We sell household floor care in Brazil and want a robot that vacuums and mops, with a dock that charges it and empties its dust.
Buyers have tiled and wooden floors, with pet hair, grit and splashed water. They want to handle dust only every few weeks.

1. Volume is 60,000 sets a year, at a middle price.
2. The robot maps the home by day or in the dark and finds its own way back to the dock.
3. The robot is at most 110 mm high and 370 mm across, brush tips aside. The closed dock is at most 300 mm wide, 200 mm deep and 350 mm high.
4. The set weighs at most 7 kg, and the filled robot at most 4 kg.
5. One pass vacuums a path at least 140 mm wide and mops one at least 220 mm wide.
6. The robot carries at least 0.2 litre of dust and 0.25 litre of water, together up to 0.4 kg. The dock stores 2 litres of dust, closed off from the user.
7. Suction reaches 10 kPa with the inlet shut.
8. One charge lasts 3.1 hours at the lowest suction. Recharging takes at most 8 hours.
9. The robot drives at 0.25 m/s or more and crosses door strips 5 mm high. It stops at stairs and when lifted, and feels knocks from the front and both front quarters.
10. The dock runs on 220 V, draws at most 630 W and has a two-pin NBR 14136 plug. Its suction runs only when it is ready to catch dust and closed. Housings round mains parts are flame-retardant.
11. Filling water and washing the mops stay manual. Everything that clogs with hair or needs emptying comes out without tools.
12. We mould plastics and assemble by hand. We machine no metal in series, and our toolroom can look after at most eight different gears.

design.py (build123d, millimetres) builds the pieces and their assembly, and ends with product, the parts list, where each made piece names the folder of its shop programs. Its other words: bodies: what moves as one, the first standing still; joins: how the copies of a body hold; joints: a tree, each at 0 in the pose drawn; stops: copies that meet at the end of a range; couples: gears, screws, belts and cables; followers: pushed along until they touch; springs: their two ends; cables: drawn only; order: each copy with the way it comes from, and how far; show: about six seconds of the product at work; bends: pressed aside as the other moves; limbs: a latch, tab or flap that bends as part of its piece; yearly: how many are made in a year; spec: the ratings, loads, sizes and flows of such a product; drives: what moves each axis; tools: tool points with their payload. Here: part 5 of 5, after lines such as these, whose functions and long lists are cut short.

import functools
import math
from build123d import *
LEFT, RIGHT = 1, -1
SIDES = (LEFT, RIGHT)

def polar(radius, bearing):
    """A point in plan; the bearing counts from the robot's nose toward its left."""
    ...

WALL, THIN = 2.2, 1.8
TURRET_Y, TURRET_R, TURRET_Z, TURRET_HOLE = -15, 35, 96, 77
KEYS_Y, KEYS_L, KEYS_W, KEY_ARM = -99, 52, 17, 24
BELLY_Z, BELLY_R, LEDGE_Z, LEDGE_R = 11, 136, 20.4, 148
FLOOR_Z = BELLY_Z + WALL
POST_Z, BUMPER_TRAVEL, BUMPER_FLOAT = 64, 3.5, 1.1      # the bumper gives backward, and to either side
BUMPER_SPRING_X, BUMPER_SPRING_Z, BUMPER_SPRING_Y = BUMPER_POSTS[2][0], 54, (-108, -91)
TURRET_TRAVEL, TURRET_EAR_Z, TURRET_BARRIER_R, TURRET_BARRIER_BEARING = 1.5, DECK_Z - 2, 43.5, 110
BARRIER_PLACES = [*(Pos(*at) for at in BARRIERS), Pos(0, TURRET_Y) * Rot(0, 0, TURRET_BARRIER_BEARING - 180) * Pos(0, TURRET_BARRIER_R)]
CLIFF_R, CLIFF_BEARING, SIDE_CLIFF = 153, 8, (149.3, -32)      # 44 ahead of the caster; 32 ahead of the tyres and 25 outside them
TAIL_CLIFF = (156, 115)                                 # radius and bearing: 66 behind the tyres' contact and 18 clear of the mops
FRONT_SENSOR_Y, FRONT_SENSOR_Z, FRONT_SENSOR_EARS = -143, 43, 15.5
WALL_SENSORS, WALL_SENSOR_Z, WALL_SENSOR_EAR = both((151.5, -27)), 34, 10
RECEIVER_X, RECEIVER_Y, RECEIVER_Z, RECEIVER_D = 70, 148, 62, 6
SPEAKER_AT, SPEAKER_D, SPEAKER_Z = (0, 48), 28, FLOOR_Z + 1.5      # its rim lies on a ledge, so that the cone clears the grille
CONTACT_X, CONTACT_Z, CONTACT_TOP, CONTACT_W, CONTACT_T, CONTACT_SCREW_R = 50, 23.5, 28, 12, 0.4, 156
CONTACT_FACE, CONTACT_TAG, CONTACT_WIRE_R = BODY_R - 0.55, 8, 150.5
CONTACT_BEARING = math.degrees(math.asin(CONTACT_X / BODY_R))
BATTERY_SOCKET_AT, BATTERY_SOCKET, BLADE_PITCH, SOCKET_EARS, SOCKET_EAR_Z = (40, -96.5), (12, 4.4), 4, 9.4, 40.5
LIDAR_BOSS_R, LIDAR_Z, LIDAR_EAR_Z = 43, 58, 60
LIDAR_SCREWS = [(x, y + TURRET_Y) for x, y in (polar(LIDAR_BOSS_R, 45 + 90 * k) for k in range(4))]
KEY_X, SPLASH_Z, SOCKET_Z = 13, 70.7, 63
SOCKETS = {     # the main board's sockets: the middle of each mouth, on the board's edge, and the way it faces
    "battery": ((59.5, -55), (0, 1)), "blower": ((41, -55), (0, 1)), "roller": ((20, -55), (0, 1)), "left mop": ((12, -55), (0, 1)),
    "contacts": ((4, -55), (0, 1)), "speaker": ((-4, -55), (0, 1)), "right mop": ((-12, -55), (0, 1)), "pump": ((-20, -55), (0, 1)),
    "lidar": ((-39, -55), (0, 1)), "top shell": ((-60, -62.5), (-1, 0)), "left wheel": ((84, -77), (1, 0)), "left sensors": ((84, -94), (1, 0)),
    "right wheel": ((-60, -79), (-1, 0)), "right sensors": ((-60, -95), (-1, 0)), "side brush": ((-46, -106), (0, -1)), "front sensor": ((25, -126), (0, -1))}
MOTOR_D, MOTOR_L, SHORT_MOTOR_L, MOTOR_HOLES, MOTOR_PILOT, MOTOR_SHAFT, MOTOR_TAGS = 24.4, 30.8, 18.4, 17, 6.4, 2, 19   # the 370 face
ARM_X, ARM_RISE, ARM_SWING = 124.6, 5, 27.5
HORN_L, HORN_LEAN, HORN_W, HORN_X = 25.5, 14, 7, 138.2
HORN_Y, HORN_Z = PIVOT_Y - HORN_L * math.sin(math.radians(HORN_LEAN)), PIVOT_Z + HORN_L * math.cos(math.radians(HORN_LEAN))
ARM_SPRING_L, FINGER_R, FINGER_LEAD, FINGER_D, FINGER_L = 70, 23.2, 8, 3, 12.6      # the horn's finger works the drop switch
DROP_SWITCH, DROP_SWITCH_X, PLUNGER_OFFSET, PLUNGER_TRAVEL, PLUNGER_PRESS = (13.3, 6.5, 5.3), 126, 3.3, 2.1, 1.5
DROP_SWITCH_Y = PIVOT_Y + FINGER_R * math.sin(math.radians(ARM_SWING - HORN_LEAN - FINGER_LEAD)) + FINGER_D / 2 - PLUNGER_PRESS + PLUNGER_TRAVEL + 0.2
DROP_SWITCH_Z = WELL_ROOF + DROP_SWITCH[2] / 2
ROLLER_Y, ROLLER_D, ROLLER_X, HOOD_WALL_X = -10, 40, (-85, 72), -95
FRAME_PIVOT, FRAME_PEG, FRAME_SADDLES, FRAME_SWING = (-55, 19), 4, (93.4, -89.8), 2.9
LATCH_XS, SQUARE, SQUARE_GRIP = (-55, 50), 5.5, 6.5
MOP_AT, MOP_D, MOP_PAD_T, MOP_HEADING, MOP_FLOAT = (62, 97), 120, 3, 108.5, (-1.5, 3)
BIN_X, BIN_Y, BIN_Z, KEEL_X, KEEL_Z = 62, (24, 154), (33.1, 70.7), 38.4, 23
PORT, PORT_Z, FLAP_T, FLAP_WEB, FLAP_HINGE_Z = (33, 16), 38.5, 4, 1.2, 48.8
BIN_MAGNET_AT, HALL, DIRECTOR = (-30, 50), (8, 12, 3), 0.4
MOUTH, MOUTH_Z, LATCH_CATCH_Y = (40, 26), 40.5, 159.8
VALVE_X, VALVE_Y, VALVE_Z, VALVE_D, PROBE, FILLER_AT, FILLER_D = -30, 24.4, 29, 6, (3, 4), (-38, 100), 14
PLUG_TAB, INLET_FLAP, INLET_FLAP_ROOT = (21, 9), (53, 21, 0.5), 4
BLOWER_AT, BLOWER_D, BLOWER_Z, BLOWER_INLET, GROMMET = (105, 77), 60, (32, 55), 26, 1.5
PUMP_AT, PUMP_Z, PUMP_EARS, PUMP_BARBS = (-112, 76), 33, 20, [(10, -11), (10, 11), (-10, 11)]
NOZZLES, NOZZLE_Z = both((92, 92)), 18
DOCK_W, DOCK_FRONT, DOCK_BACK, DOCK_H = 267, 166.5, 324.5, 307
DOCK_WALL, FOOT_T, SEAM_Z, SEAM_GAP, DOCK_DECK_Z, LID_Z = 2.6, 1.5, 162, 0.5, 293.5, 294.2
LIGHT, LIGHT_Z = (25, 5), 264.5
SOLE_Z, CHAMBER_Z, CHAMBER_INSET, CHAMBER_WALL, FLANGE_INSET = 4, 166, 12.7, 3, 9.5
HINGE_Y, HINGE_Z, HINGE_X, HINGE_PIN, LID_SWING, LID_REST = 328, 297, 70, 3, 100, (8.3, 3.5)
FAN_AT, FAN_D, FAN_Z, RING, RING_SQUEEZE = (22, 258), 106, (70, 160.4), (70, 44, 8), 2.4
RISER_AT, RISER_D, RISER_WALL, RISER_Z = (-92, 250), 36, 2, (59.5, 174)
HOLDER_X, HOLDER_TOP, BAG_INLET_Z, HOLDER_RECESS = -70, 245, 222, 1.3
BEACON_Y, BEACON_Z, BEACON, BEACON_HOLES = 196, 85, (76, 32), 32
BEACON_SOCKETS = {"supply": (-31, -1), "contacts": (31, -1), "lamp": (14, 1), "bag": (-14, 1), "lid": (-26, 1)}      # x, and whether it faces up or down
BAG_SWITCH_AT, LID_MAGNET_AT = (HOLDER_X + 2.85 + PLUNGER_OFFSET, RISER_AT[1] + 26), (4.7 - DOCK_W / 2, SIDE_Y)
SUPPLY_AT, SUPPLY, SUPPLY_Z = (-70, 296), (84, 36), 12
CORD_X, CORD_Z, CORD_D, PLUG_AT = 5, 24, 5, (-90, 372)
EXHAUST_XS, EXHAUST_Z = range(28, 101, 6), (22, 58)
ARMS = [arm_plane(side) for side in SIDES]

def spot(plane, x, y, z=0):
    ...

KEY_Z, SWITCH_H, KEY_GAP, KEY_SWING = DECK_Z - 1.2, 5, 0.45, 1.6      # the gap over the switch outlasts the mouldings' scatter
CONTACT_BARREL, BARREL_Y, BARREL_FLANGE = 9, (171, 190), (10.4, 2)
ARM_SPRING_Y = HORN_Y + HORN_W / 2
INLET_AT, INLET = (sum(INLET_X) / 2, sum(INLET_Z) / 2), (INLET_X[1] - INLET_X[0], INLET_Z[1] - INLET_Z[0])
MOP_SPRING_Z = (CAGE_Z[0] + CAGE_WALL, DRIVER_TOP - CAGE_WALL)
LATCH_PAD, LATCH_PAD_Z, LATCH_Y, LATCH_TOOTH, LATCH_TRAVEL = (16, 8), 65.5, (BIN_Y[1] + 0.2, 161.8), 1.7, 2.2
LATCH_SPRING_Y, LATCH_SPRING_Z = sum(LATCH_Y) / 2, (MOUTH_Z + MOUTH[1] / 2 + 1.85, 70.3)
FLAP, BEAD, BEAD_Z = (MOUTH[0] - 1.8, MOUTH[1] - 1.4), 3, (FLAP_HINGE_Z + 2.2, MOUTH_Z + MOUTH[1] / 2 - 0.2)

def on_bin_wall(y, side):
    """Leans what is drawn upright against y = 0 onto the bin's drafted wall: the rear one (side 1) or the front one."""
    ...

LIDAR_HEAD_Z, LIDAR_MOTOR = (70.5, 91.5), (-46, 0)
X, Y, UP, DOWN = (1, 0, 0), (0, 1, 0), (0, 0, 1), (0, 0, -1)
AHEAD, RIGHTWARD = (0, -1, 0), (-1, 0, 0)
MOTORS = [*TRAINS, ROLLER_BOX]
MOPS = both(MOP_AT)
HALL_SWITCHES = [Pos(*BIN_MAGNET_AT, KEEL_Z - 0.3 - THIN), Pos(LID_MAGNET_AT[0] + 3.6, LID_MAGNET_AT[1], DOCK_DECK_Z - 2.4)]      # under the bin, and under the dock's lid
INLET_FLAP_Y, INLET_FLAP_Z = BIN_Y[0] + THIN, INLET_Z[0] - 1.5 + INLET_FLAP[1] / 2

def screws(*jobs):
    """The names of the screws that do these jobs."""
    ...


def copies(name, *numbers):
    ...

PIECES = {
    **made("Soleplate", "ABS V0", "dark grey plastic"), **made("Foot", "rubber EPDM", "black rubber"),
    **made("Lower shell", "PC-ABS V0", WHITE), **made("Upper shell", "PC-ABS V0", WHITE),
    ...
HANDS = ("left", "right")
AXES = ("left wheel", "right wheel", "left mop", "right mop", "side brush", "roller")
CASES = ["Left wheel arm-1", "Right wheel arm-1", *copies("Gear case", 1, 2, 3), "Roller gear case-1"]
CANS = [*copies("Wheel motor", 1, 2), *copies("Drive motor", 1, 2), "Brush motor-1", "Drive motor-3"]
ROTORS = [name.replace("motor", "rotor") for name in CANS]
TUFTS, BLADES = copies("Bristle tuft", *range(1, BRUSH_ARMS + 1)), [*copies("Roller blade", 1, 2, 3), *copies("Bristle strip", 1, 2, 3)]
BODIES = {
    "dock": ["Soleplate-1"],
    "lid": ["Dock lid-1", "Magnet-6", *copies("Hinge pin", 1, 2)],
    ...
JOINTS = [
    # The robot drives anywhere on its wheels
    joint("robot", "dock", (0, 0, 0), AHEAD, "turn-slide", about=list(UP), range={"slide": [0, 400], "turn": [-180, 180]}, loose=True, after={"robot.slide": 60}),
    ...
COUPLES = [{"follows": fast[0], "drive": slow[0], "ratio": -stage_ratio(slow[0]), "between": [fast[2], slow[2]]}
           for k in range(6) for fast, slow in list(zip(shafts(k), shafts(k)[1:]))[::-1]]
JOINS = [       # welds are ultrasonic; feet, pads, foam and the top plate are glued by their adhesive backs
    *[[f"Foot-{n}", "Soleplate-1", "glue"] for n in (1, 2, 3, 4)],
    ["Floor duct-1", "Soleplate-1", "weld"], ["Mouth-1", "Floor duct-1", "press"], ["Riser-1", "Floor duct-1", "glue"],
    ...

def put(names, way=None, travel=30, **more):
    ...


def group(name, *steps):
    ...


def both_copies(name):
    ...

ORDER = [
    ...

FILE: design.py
    group("tray", put("Bin tray-1"), put("Water inlet-1", AHEAD), put("Hall switch-1", DOWN)),
    group("blower unit", put(["Blower-1", "Blower impeller-1"]), put("Air duct-1", UP), put("Duct gasket-1", RIGHTWARD)),
    group("bumper unit", put("Bumper-1"), put("Front window-1", Y), put("Side window-1", RIGHTWARD), put("Side window-2", X), put("Bumper strip-1", DOWN), put(screws("strip"), DOWN),
          put(both_copies("Bumper spring"), Y)),
    group("turret", put("Turret guard-1"), put("Turret cap-1", UP)),
    group("top", put("Top shell-1"), put("Keypad-1", DOWN), put(copies("Light barrier", 1, 2, 3), DOWN), put(screws("barriers"), DOWN),
          put("@turret", DOWN, 80), put(copies("Turret spring", 1, 2, 3, 4), DOWN), put(["Lidar base-1", "Lidar head-1"], DOWN, 45), put(screws("lidar"), DOWN),
          put(both_copies("Dock receiver"), path=[[0, -7, 0], [0, 0, -60]]), put("Top plate-1", UP)),
    group("latch", put("Bin latch-1"), put("Latch spring-1", DOWN)), group("face", put("Bin face-1"), put("@latch", AHEAD), put("Port flap-1", AHEAD)),
    group("filter", put("Filter-1"), put("Filter gasket-1", X)), group("dust lid", put("Dust lid-1"), put("Lid seal-1", DOWN)),
    group("bin unit", put("Bin-1"), put("Tank valve-1", AHEAD), put("Magnet-5", DOWN), put("Inlet flap-1", path=[[0, 5, 0], [0, 0, 45]]), put("@face", Y),
          put("Tank lid-1", UP), put("Filler plug-1", UP),
          put("@filter", UP, 45), put("@dust lid", UP)),
    group("brush", put("Brush hub-1"), put("Magnet-3", UP), put(TUFTS, DOWN)),
    *[group(f"driver {n}", put(f"Mop driver-{n}"), put(f"Magnet-{n}", UP)) for n in (1, 2)],
    *[group(f"mop {n}", put(f"Mop disc-{n}"), put(f"Mop spring-{n}", UP), put(f"@driver {n}", UP), put(f"Mop cap-{n}", UP), put(f"Mop pad-{n}", DOWN)) for n in (1, 2)],
    # The robot, on its chassis
    group("robot", put("Chassis-1"), put("Magnet-4", DOWN, 45), put("@caster", DOWN, 45),
          put([*copies("Cliff sensor", 1, 2, 3, 4, 5, 6), "Speaker-1", "Battery socket-1", *both_copies("Charging contact")], UP, 55),
          put(screws("contacts", "battery socket"), UP), put("@roller unit", UP, 70), put(screws("roller frame"), UP),
          put("@brush roller", path=[[-SQUARE_GRIP - 0.3, 0, 0], [0, 0, -50]]), put("@guard", DOWN),
          *[put(f"@{axis}", UP, 70) for axis in AXES[:5]], put(screws("gearboxes"), UP),
          put(["Left wheel housing-1", "Right wheel housing-1"], UP, 40), put(screws("wheel housings"), UP),
          put([*both_copies("Drop switch"), *both_copies("Drop plunger")], UP), put(both_copies("Arm spring"), UP),
          put(["Front sensor-1", *both_copies("Wall sensor")], UP), put(screws("sensors"), UP),
          put("@tray", UP, 60), put(screws("tray"), UP, 50), put("Inlet bellows-1", Y),
          put(copies("Blower grommet", 1, 2, 3), UP), put("@blower unit", UP, 45), put(screws("blower"), UP),
          put("Pump-1", UP, 45), put(screws("pump"), UP), put("Main board-1", UP), put("Splash cover-1", UP), put(screws("main board"), UP),
          put("@bumper unit", path=[[0, -30, 0], [0, 0, 70]]), put("@bin unit", Y, 150),
          put("@top", UP, 60), put(screws("top shell"), DOWN, 60),      # its loom and the lidar's lead are plugged in while it stands on edge beside the board
          put("Battery pad-1", DOWN, 50), put("Battery-1", DOWN, 50), put("Battery cover-1", DOWN), put(screws("battery"), DOWN),
          put(["@brush"], DOWN), put("@mop 1", DOWN), put("@mop 2", DOWN)),
    put("@robot", AHEAD, 60)]


def cable(d, colour, start, way, end, on="robot", ends_on=None):
    """A lead or hose from one terminal (point, direction) along a way of points to another."""
    points = [Vector(point) for point in (start[0], *way, end[0])]
    bends = [((b - a).normalized() + (c - b).normalized()).normalized() for a, b, c in zip(points, points[1:], points[2:])]
    through = [[on, [round(v, 1) for v in point], [round(v, 2) for v in heading]] for point, heading in zip(points, [start[1], *bends, end[1]])]
    through[-1][0] = ends_on or on
    return {"d": d, "finish": f"{colour} rubber", "through": through}


def pair(start, way, end, second=None, apart=(0, 0, 1), d=1, **bodies):
    """A red and a black lead side by side; they part where the black one has a terminal of its own."""
    beside = lambda point, share: tuple(Vector(point) + Vector(apart) * share)
    ends = (end[0], second) if second else (beside(end[0], -0.5), beside(end[0], 0.5))
    return [cable(d, colour, (beside(start[0], share), start[1]), [beside(point, share) for point in way], (terminal, end[1]), **bodies)
            for colour, share, terminal in zip(("red", "black"), (-0.5, 0.5), ends)]


def socket(name):
    (x, y), (dx, dy) = SOCKETS[name]
    return (x - 3 * dx, y - 3 * dy, SOCKET_Z), (dx, dy, 0)


def beacon_socket(name):
    x, up = BEACON_SOCKETS[name]
    return (x, BEACON_Y - 2.5, BEACON_Z + up * (BEACON[1] / 2 - 2)), (0, 0, up)


def motor_tag(k, side, length=MOTOR_L):
    return spot(MOTORS[k], 0, side * MOTOR_TAGS / 2, -length - 1)


def barb(n):
    return PUMP_AT[0] + PUMP_BARBS[n][0], PUMP_AT[1] + PUMP_BARBS[n][1], PUMP_Z + 19


def sensor_leads(hand, side, to_front):
    """One side's loom in the chassis: three cliff sensors, wall sensor and drop switch."""
    start, place, cliff_top = socket(f"{hand} sensors"), lambda x, y, z: (side * abs(x), y, z), LEDGE_Z + WALL + 9
    return [cable(1.2, "grey", start, [*to_front, place(30, -150, 42)], (place(*polar(CLIFF_R, CLIFF_BEARING), cliff_top), DOWN)),
            cable(1.2, "grey", start, [place(97, -74, 64), place(126, -50, 69), place(143, -44, 70), place(149, -47, 40)], (place(SIDE_CLIFF[0], SIDE_CLIFF[1] - 7, cliff_top - 2), Y)),
            cable(1.2, "grey", start, [place(100, -72, 64), place(126, -44, 70.5), place(143, -34, 70.8)], (place(*WALL_SENSORS[0], WALL_SENSOR_Z + 24), DOWN)),
            cable(1.2, "grey", start, [place(100, -72, 64), place(126, -44, 70.5), place(143, -34, 70.8), place(151.5, 15, 70), place(152.5, 47, 69), place(148.3, 56.5, 62), place(147, 58, 45)],
                  (place(*polar(TAIL_CLIFF[0] + 1, TAIL_CLIFF[1] - 1.5), cliff_top), DOWN)),
            *pair(start, [place(102, -68, 63.5), place(111, -49, 63.5)], (place(DROP_SWITCH_X - 4, DROP_SWITCH_Y + 9.4, DROP_SWITCH_Z), (side, 0, 0)),
                  apart=(0, 0, 0.8), d=0.8)]


def top_shell_leads():
    """The top shell's loom, on one plug and with a loop of slack: three light barriers and two dock receivers."""
    slack = [(-78, -58, 62), (-94, -35, 62), (-94, -2, 60), (-80, 10, 58), (-68, -8, 62), (-72, -44, 69)]
    across = [*slack, (-54, -52, 71), (0, -52, 68)]
    barrier = lambda k, side: (spot(Plane(BARRIER_PLACES[k]), side * 5, 0, 68), tuple(Plane(BARRIER_PLACES[k]).x_dir * -side))
    receiver = lambda side: ((side * RECEIVER_X, RECEIVER_Y - 9, RECEIVER_Z), Y)
    return [cable(1.2, "grey", socket("top shell"), way, end) for way, end in (
        ([*across, (76, -54, 64), (95, -68, 68)], barrier(0, -1)), ([*slack, (-86, -66, 69)], barrier(1, 1)), ([*across, (34, -51, 69), (53, -26, 69)], barrier(2, 1)),
        ([*across, (58, -48, 70), (87, -5, 67), (69, 28, 60), (66, 68, 50)], receiver(LEFT)), ([*slack[:3], (-82, 30, 68), (-74, 75, 68)], receiver(RIGHT)))]


# Rails and what hangs on them
#   220 V, 3 A, from the plug: the dock's enclosed supply with its fuse, and through its relay the fan with its thermal cut-out; the relay closes only with the bag in and the lid shut
#   20 V, 1.5 A, from the supply: beacon board (infrared beacon, status lamp, relay signal) and, once it senses the robot, the sprung contacts
#   14.4 V, 11.3 A with every load at its limit, from the battery through a 15 A socket and the 12 A fuse F1; the charger U3 refills it with 1.1 A and then holds 16.8 V
#     wheel motors: bridges U1 and U2, which limit them to 0.8 A; six-way leads that also carry the encoders
#     mop and roller motors, cut off by their shunts at 1.5 A and 2 A, and side brush motor, cut off by its shunt and behind the resettable fuse F2: Q3 to Q6 with flyback diodes
#     blower, 3.5 A, behind the switch Q1: its own driver; a four-way lead with speed demand and tacho
#   5 V, 2 A, from the converter U4, which the power key or the dock starts and the controller holds on: lidar, mapping computer A1, pump (switch Q7), speaker (amplifier U6)
#   3.3 V, 0.8 A, from the regulator U5: controller U7, inertial sensor U8, encoders, front sensor, both sensor looms and the top shell's loom
#   The pack's 75 Wh last 3.1 h at the lowest suction, 24 W: blower 8, roller 5, wheels 3, mops 3, side brush 1, lidar and board 4
#   Stop: there is no stop button and no brake; the power key, either drop switch or the watchdog turns every switch and bridge off
CABLES = [
    *pair(socket("battery"), [(64, -42, 62), (73, -45, 57), (67, -62, 56.5), (50, -80, 56.5), (42, -94, 55)], ((*BATTERY_SOCKET_AT, SOCKET_EAR_Z + 3), DOWN), apart=(4, 0, 0), d=1.8),
    cable(2.5, "black", socket("blower"), [(49, -39, 68), (76, 4, 70)], ((BLOWER_AT[0], BLOWER_AT[1] - 26, BLOWER_Z[1]), DOWN)),
    *[lead for hand, arm, way in zip(HANDS, ARMS, ((96, -39, 53), (-84, -40, 47)))
      for lead in pair(socket(f"{hand} wheel"), [way], (spot(arm, 11.2, 0, -MOTOR_L - 3.5), AHEAD), ends_on=f"{hand} arm")],
    *pair(socket("left mop"), [(21, -42, 63), (35, -33, 68), (70, -11, 64)], (motor_tag(2, RIGHT), DOWN), motor_tag(2, LEFT)),
    *pair(socket("right mop"), [(-21, -48, 66), (-33, -38, 66), (-59, -25, 69), (-71, 8, 70)], (motor_tag(3, LEFT), DOWN), motor_tag(3, RIGHT)),
    *pair(socket("side brush"), [(-52, -146, 69)], (motor_tag(4, RIGHT, SHORT_MOTOR_L), Y), motor_tag(4, LEFT, SHORT_MOTOR_L)),
    *pair(socket("roller"), [(26, -40, 52)], (motor_tag(5, RIGHT), X), motor_tag(5, LEFT), ends_on="roller frame"),
    *pair(socket("pump"), [(-26, -37, 67), (-34, -35, 64), (-62, -28, 64), (-80, -2, 63)], ((PUMP_AT[0], PUMP_AT[1] - 10, PUMP_Z + 32), Y)),
    *pair(socket("lidar"), [(-44, -44, 58), (-62, -30, 52), (-76, -10, 52), (-92, -18, 53), (-82, -38, 57), (-56, -44, 65)], ((LIDAR_MOTOR[0], TURRET_Y - 14, SOCKET_Z), Y)),
    *pair(socket("speaker"), [(-20, -44, 57), (-23, -37, 55), (-28, -1, 47), (-25, 16, 37), (-23, 22, 17), (-15, 45, 19.4)], ((-6.8, SPEAKER_AT[1], SPEAKER_Z + 4.3), X), apart=(0.8, 0, 0), d=0.8),
    cable(1.2, "grey", socket("front sensor"), [(19, -140, 58)], ((12.5, FRONT_SENSOR_Y, 56), RIGHTWARD)),
    *[cable(1.4, colour, socket("contacts"), way, ((*polar(CONTACT_WIRE_R, side * (180 - CONTACT_BEARING)), CONTACT_TOP + 1.1), (-side, 0.3, 0)))
      for side, colour, way in ((LEFT, "red", [(21, -43, 54), (37, -29, 62), (48, -10, 62), (66, 21, 57), (66, 62, 51), (73, 90, 38), (68, 127, 30)]),
                                (RIGHT, "black", [(-5, -42, 52), (-12, -30, 55), (-42, 2, 54), (-57, 11, 52), (-73, 28, 67), (-78, 72, 65), (-67, 84, 42), (-66, 131, 30)]))],
    *sensor_leads("left", LEFT, [(93, -98, 55), (72, -124, 44)]),
    *sensor_leads("right", RIGHT, [(-70, -100, 58), (-62, -132, 50)]),
    cable(1.2, "grey", socket("right sensors"), [(-72, -88, 56), (-72, -45, 48), (-46, 15, 48), (-42, 19, 22)], ((BIN_MAGNET_AT[0], BIN_MAGNET_AT[1] - HALL[1] / 2, KEEL_Z - 3.6), Y)),
    *top_shell_leads(),
    cable(4, "white", ((VALVE_X - 8, BIN_Y[0] - 6, VALVE_Z), RIGHTWARD), [(-60, 17, 36), (-87, 22, 56), (-99, 52, 69)], (barb(0), DOWN)),
    cable(4, "white", (barb(1), UP), [(-93, 97, 69), (-77, 116, 57), (-67, 125, 29), (-47, 126, 19), (-21, 131, 17), (28, 130, 17), (43, 126, 17), (68, 124, 28), (89, 112, 32)],
          ((*NOZZLES[0], FLOOR_Z + 0.3), DOWN)),
    cable(4, "white", (barb(2), UP), [(-112, 91, 67), (-94, 95, 62)], ((*NOZZLES[1], NOZZLE_Z - 1), DOWN)),
    cable(CORD_D, "black", ((PLUG_AT[0] + 36, PLUG_AT[1], 6.8), X), [(-20, 370, 6), (CORD_X, DOCK_BACK + 10, CORD_Z), (CORD_X, DOCK_BACK - 1, CORD_Z), (CORD_X, DOCK_BACK - 10, CORD_Z), (-3, 299, 22)],
          ((SUPPLY_AT[0] + 41, SUPPLY_AT[1], SUPPLY_Z + 7), RIGHTWARD), on="dock"),
    cable(3.5, "black", ((SUPPLY_AT[0] + 37, SUPPLY_AT[1] - 4, SUPPLY_Z + 11), UP), [(-28, 292, 34), (-8, 285, 41)], ((*FAN_AT, FAN_Z[0] - 4), UP), on="dock"),
    cable(2, "red", beacon_socket("supply"), [(-33, 198, 63), (-44, 221, 68), (-50, 236, 73), (-58, 250, 74), (-69, 265, 69), (-102, 291, 47)],
          ((SUPPLY_AT[0] - 37, SUPPLY_AT[1], SUPPLY_Z + 11), DOWN), on="dock"),
    *pair(beacon_socket("lamp"), [(3, 179, 150), (0, 175, 175)], ((0, DOCK_FRONT + 7.5, LIGHT_Z), UP), apart=(2, 0, 0), on="dock"),
    *pair(beacon_socket("bag"), [(-30, 205, 120), (-58, 262, 140)], ((*BAG_SWITCH_AT, CHAMBER_Z - 7.4), UP), apart=(4, 0, 0), d=0.8, on="dock"),
    cable(1.2, "grey", beacon_socket("lid"), [(-60, 200, 125), (-119, 225, 160), (-124, 236, 275)],
          ((HALL_SWITCHES[1].position.X, LID_MAGNET_AT[1] - HALL[1] / 2, DOCK_DECK_Z - 3.9), Y), on="dock"),
    *[cable(1.6, colour, beacon_socket("contacts"), [way], ((side * CONTACT_X, BARREL_Y[0] + 22.5, CONTACT_Z), AHEAD), on="dock")
      for side, colour, way in ((LEFT, "red", (47, 202, 30)), (RIGHT, "black", (-22, 193, 63)))]]

FLOWS = [
    # From the roller through bin and filter to the blower's exhaust
    {"of": "air", "bar": 0.1, "in": [INLET_AT[0], ROLLER_Y + 15, INLET_AT[1]], "out": [BLOWER_AT[0] + BLOWER_D / 2 + 2, BLOWER_AT[1] - 10, BLOWER_Z[1] - 8], "open": {"inlet flap": 55}},
    # From the dock's mouth into the bag, and from under the motor filter through the fan to the slots in the back
    {"of": "air", "bar": 0.2, "in": [0, DOCK_FRONT + 4, MOUTH_Z], "out": [HOLDER_X + 20, RISER_AT[1], BAG_INLET_Z]},
    {"of": "air", "bar": 0.2, "in": [*FAN_AT, CHAMBER_Z + 1], "out": [EXHAUST_XS[6], DOCK_BACK - 3, sum(EXHAUST_Z) / 2]},
    # From the tank through its valve to the pump's hose
    {"of": "water", "bar": 0.01, "in": [*FILLER_AT, BIN_Z[1] - 6], "out": [VALVE_X - 8, BIN_Y[0] - 6, VALVE_Z]}]

KEY_ROOT = (0, KEYS_Y + KEY_ARM, KEY_Z + 0.5)
FLAP_ROOT = spot(Plane(on_bin_wall(BIN_Y[1], 1)), 0, FLAP_WEB, FLAP_HINGE_Z)
INLET_FLAP_HINGE = spot(Plane(on_bin_wall(INLET_FLAP_Y, -1)), INLET_AT[0], INLET_FLAP[2], INLET_FLAP_Z + INLET_FLAP[1] / 2 - INLET_FLAP_ROOT)
RPM = 6     # degrees a second

product = {
    "name": "Lidar robot vacuum and mop with self-emptying dock",
    "yearly": 60000,
    "pieces": PIECES,
    "bodies": BODIES,
    "joins": JOINS,
    "joints": JOINTS,
    "couples": COUPLES,
    "limbs": [
        {"name": "flap", "of": "Port flap-1", "box": [[-FLAP[0], -1, 0], [FLAP[0], FLAP_T + 1, FLAP_HINGE_Z]], "at": list(FLAP_ROOT),
         "axis": [1, 0, 0], "range": [0, 60]},
        {"name": "inlet flap", "of": "Inlet flap-1", "box": [[-INLET_FLAP[0], -INLET_FLAP[1], -1], [INLET_FLAP[0], INLET_FLAP[1] / 2 - INLET_FLAP_ROOT, 1]],
         "at": list(INLET_FLAP_HINGE), "axis": [1, 0, 0], "range": [0, 55]},
        *[{"name": name, "of": "Keypad-1", "box": [[x0, -10, 60], [x0 + 28, KEY_ARM - 0.1, 80]], "at": list(KEY_ROOT), "axis": [1, 0, 0], "range": [0, KEY_SWING]}
          for name, x0 in (("power key", 0), ("home key", -28))]],
    "stops": [
        {"joint": "lid", "at": LID_SWING, "between": ["Dock lid-1", "Bag chamber-1"]},
        *[{"joint": "bumper.slide", "at": at, "between": ["Bumper-1", "Top shell-1"]} for at in (0, BUMPER_TRAVEL)],
        *[{"joint": "turret", "at": at, "between": ["Turret guard-1", name]} for at, name in ((0, "Top shell-1"), (TURRET_TRAVEL, "Lidar base-1"))],
        *[{"joint": "bin latch", "at": at, "between": ["Bin latch-1", "Bin face-1"]} for at in (0, LATCH_TRAVEL)],
        *[{"joint": f"{hand} arm", "at": at, "between": [CASES[k], f"{hand.title()} wheel housing-1"]} for k, hand in enumerate(HANDS) for at in (0, ARM_SWING)],
        {"joint": "roller frame", "at": -FRAME_SWING, "between": ["Roller frame-1", "Chassis-1"]},
        {"joint": "roller frame", "at": FRAME_SWING, "between": ["Roller guard-1", "Chassis-1"]},
        *[{"joint": f"{hand} mop float", "at": at, "between": [f"{name}-{n}", f"Mop driver-{n}"]}
          for n, hand in enumerate(HANDS, 1) for at, name in zip(MOP_FLOAT, ("Mop cap", "Mop disc"))]],
    "followers": [{"joint": f"{hand} drop switch", "between": [f"Drop plunger-{k + 1}", CASES[k]], "toward": -1} for k, hand in enumerate(HANDS)] + [
        {"joint": "bag switch", "between": ["Bag plunger-1", "Dust bag-1"], "toward": 1}],
    "bends": [["Inlet bellows-1", "Bin-1"], ["Inlet bellows-1", "Roller frame-1"]],
    "springs": [{"copy": "Latch spring-1", "from": ["bin", [0, LATCH_SPRING_Y, LATCH_SPRING_Z[0]]], "to": ["bin latch", [0, LATCH_SPRING_Y, LATCH_SPRING_Z[1]]]}] + [
        {"copy": f"Turret spring-{n}", "from": ["robot", [*at, LIDAR_EAR_Z]], "to": ["turret", [*at, TURRET_EAR_Z]]} for n, at in enumerate(LIDAR_SCREWS, 1)] + [
        spring for n, (hand, side) in enumerate(zip(HANDS, SIDES), 1) for spring in (
        {"copy": f"Arm spring-{n}", "from": [f"{hand} arm", [side * HORN_X, ARM_SPRING_Y, HORN_Z]], "to": ["robot", [side * HORN_X, ARM_SPRING_Y + ARM_SPRING_L, HORN_Z]]},
        {"copy": f"Bumper spring-{n}", "from": ["bumper", [side * BUMPER_SPRING_X, BUMPER_SPRING_Y[0], BUMPER_SPRING_Z]], "to": ["robot", [side * BUMPER_SPRING_X, BUMPER_SPRING_Y[1], BUMPER_SPRING_Z]]},
        {"copy": f"Mop spring-{n}", "from": [f"{hand} mop float", [*MOPS[n - 1], MOP_SPRING_Z[0]]], "to": [f"{hand} mop", [*MOPS[n - 1], MOP_SPRING_Z[1]]]})],
    "drives": [
        *[{"joint": f"{hand} wheel", "by": [CANS[k], ROTORS[k]], "rated": 0.35, "peak": 0.75, "speed": 80 * RPM, "brake": False} for k, hand in enumerate(HANDS)],
        *[{"joint": f"{hand} mop", "by": [CANS[k], ROTORS[k]], "rated": 0.25, "peak": 0.75, "speed": 180 * RPM, "brake": False} for k, hand in enumerate(HANDS, 2)],
        {"joint": "side brush", "by": [CANS[4], ROTORS[4]], "rated": 0.05, "peak": 0.2, "speed": 180 * RPM, "brake": False},
        {"joint": "roller", "by": [CANS[5], ROTORS[5]], "rated": 0.06, "peak": 0.13, "speed": 1400 * RPM, "brake": False},
        {"joint": "lidar", "by": ["Lidar base-1", "Lidar head-1"], "rated": 0.004, "peak": 0.012, "speed": 330 * RPM, "brake": False},
        # The blower's driver holds its power: it gives the rated torque at 30000 rpm with the inlet open, and the top speed and 10 kPa with it shut
        {"joint": "blower", "by": ["Blower-1", "Blower impeller-1"], "rated": 0.012, "peak": 0.025, "speed": 48000 * RPM, "brake": False},
        {"joint": "dock fan", "by": ["Dock fan-1", "Dock fan rotor-1"], "rated": 0.11, "peak": 0.4, "speed": 35000 * RPM, "brake": False}],
    "tools": [{"on": "Bin-1", "at": [0, sum(BIN_Y) / 2, sum(BIN_Z) / 2], "payload_kg": 0.4}],      # a full tank and a full bin
    "cables": CABLES,
    "order": ORDER,
    "show": [
        {"move": {"robot.slide": 260, "left wheel": 426, "right wheel": 426, "caster wheel": 1490, "side brush": 540, "roller": 1440, "left mop": 540,
                  "right mop": -540, "lidar": 720, "blower": 1440}, "seconds": 2.2, "steady": True},
        {"move": {"robot.turn": 60, "left wheel": 229, "right wheel": 623, "side brush": 900, "roller": 2520, "left mop": 900, "right mop": -900,
                  "lidar": 1080, "blower": 2520}, "seconds": 1.2, "steady": True},
        {"move": {"robot.turn": 0, "left wheel": 426, "right wheel": 426, "side brush": 1260, "roller": 3600, "left mop": 1260, "right mop": -1260,
                  "lidar": 1440, "blower": 3600}, "seconds": 1.2, "steady": True},
        {"move": {"robot.slide": 0, "left wheel": 0, "right wheel": 0, "caster wheel": 0, "lidar": 2160}, "seconds": 1.6},
        {"move": {"dock fan": 1440}, "seconds": 0.6, "steady": True},
        {"move": {"lid": LID_SWING}, "seconds": 1}],
    "spec": {"grams": 6000, "volts": 220, "watts": 630, "run_hours": 3.1, "flows": FLOWS}}
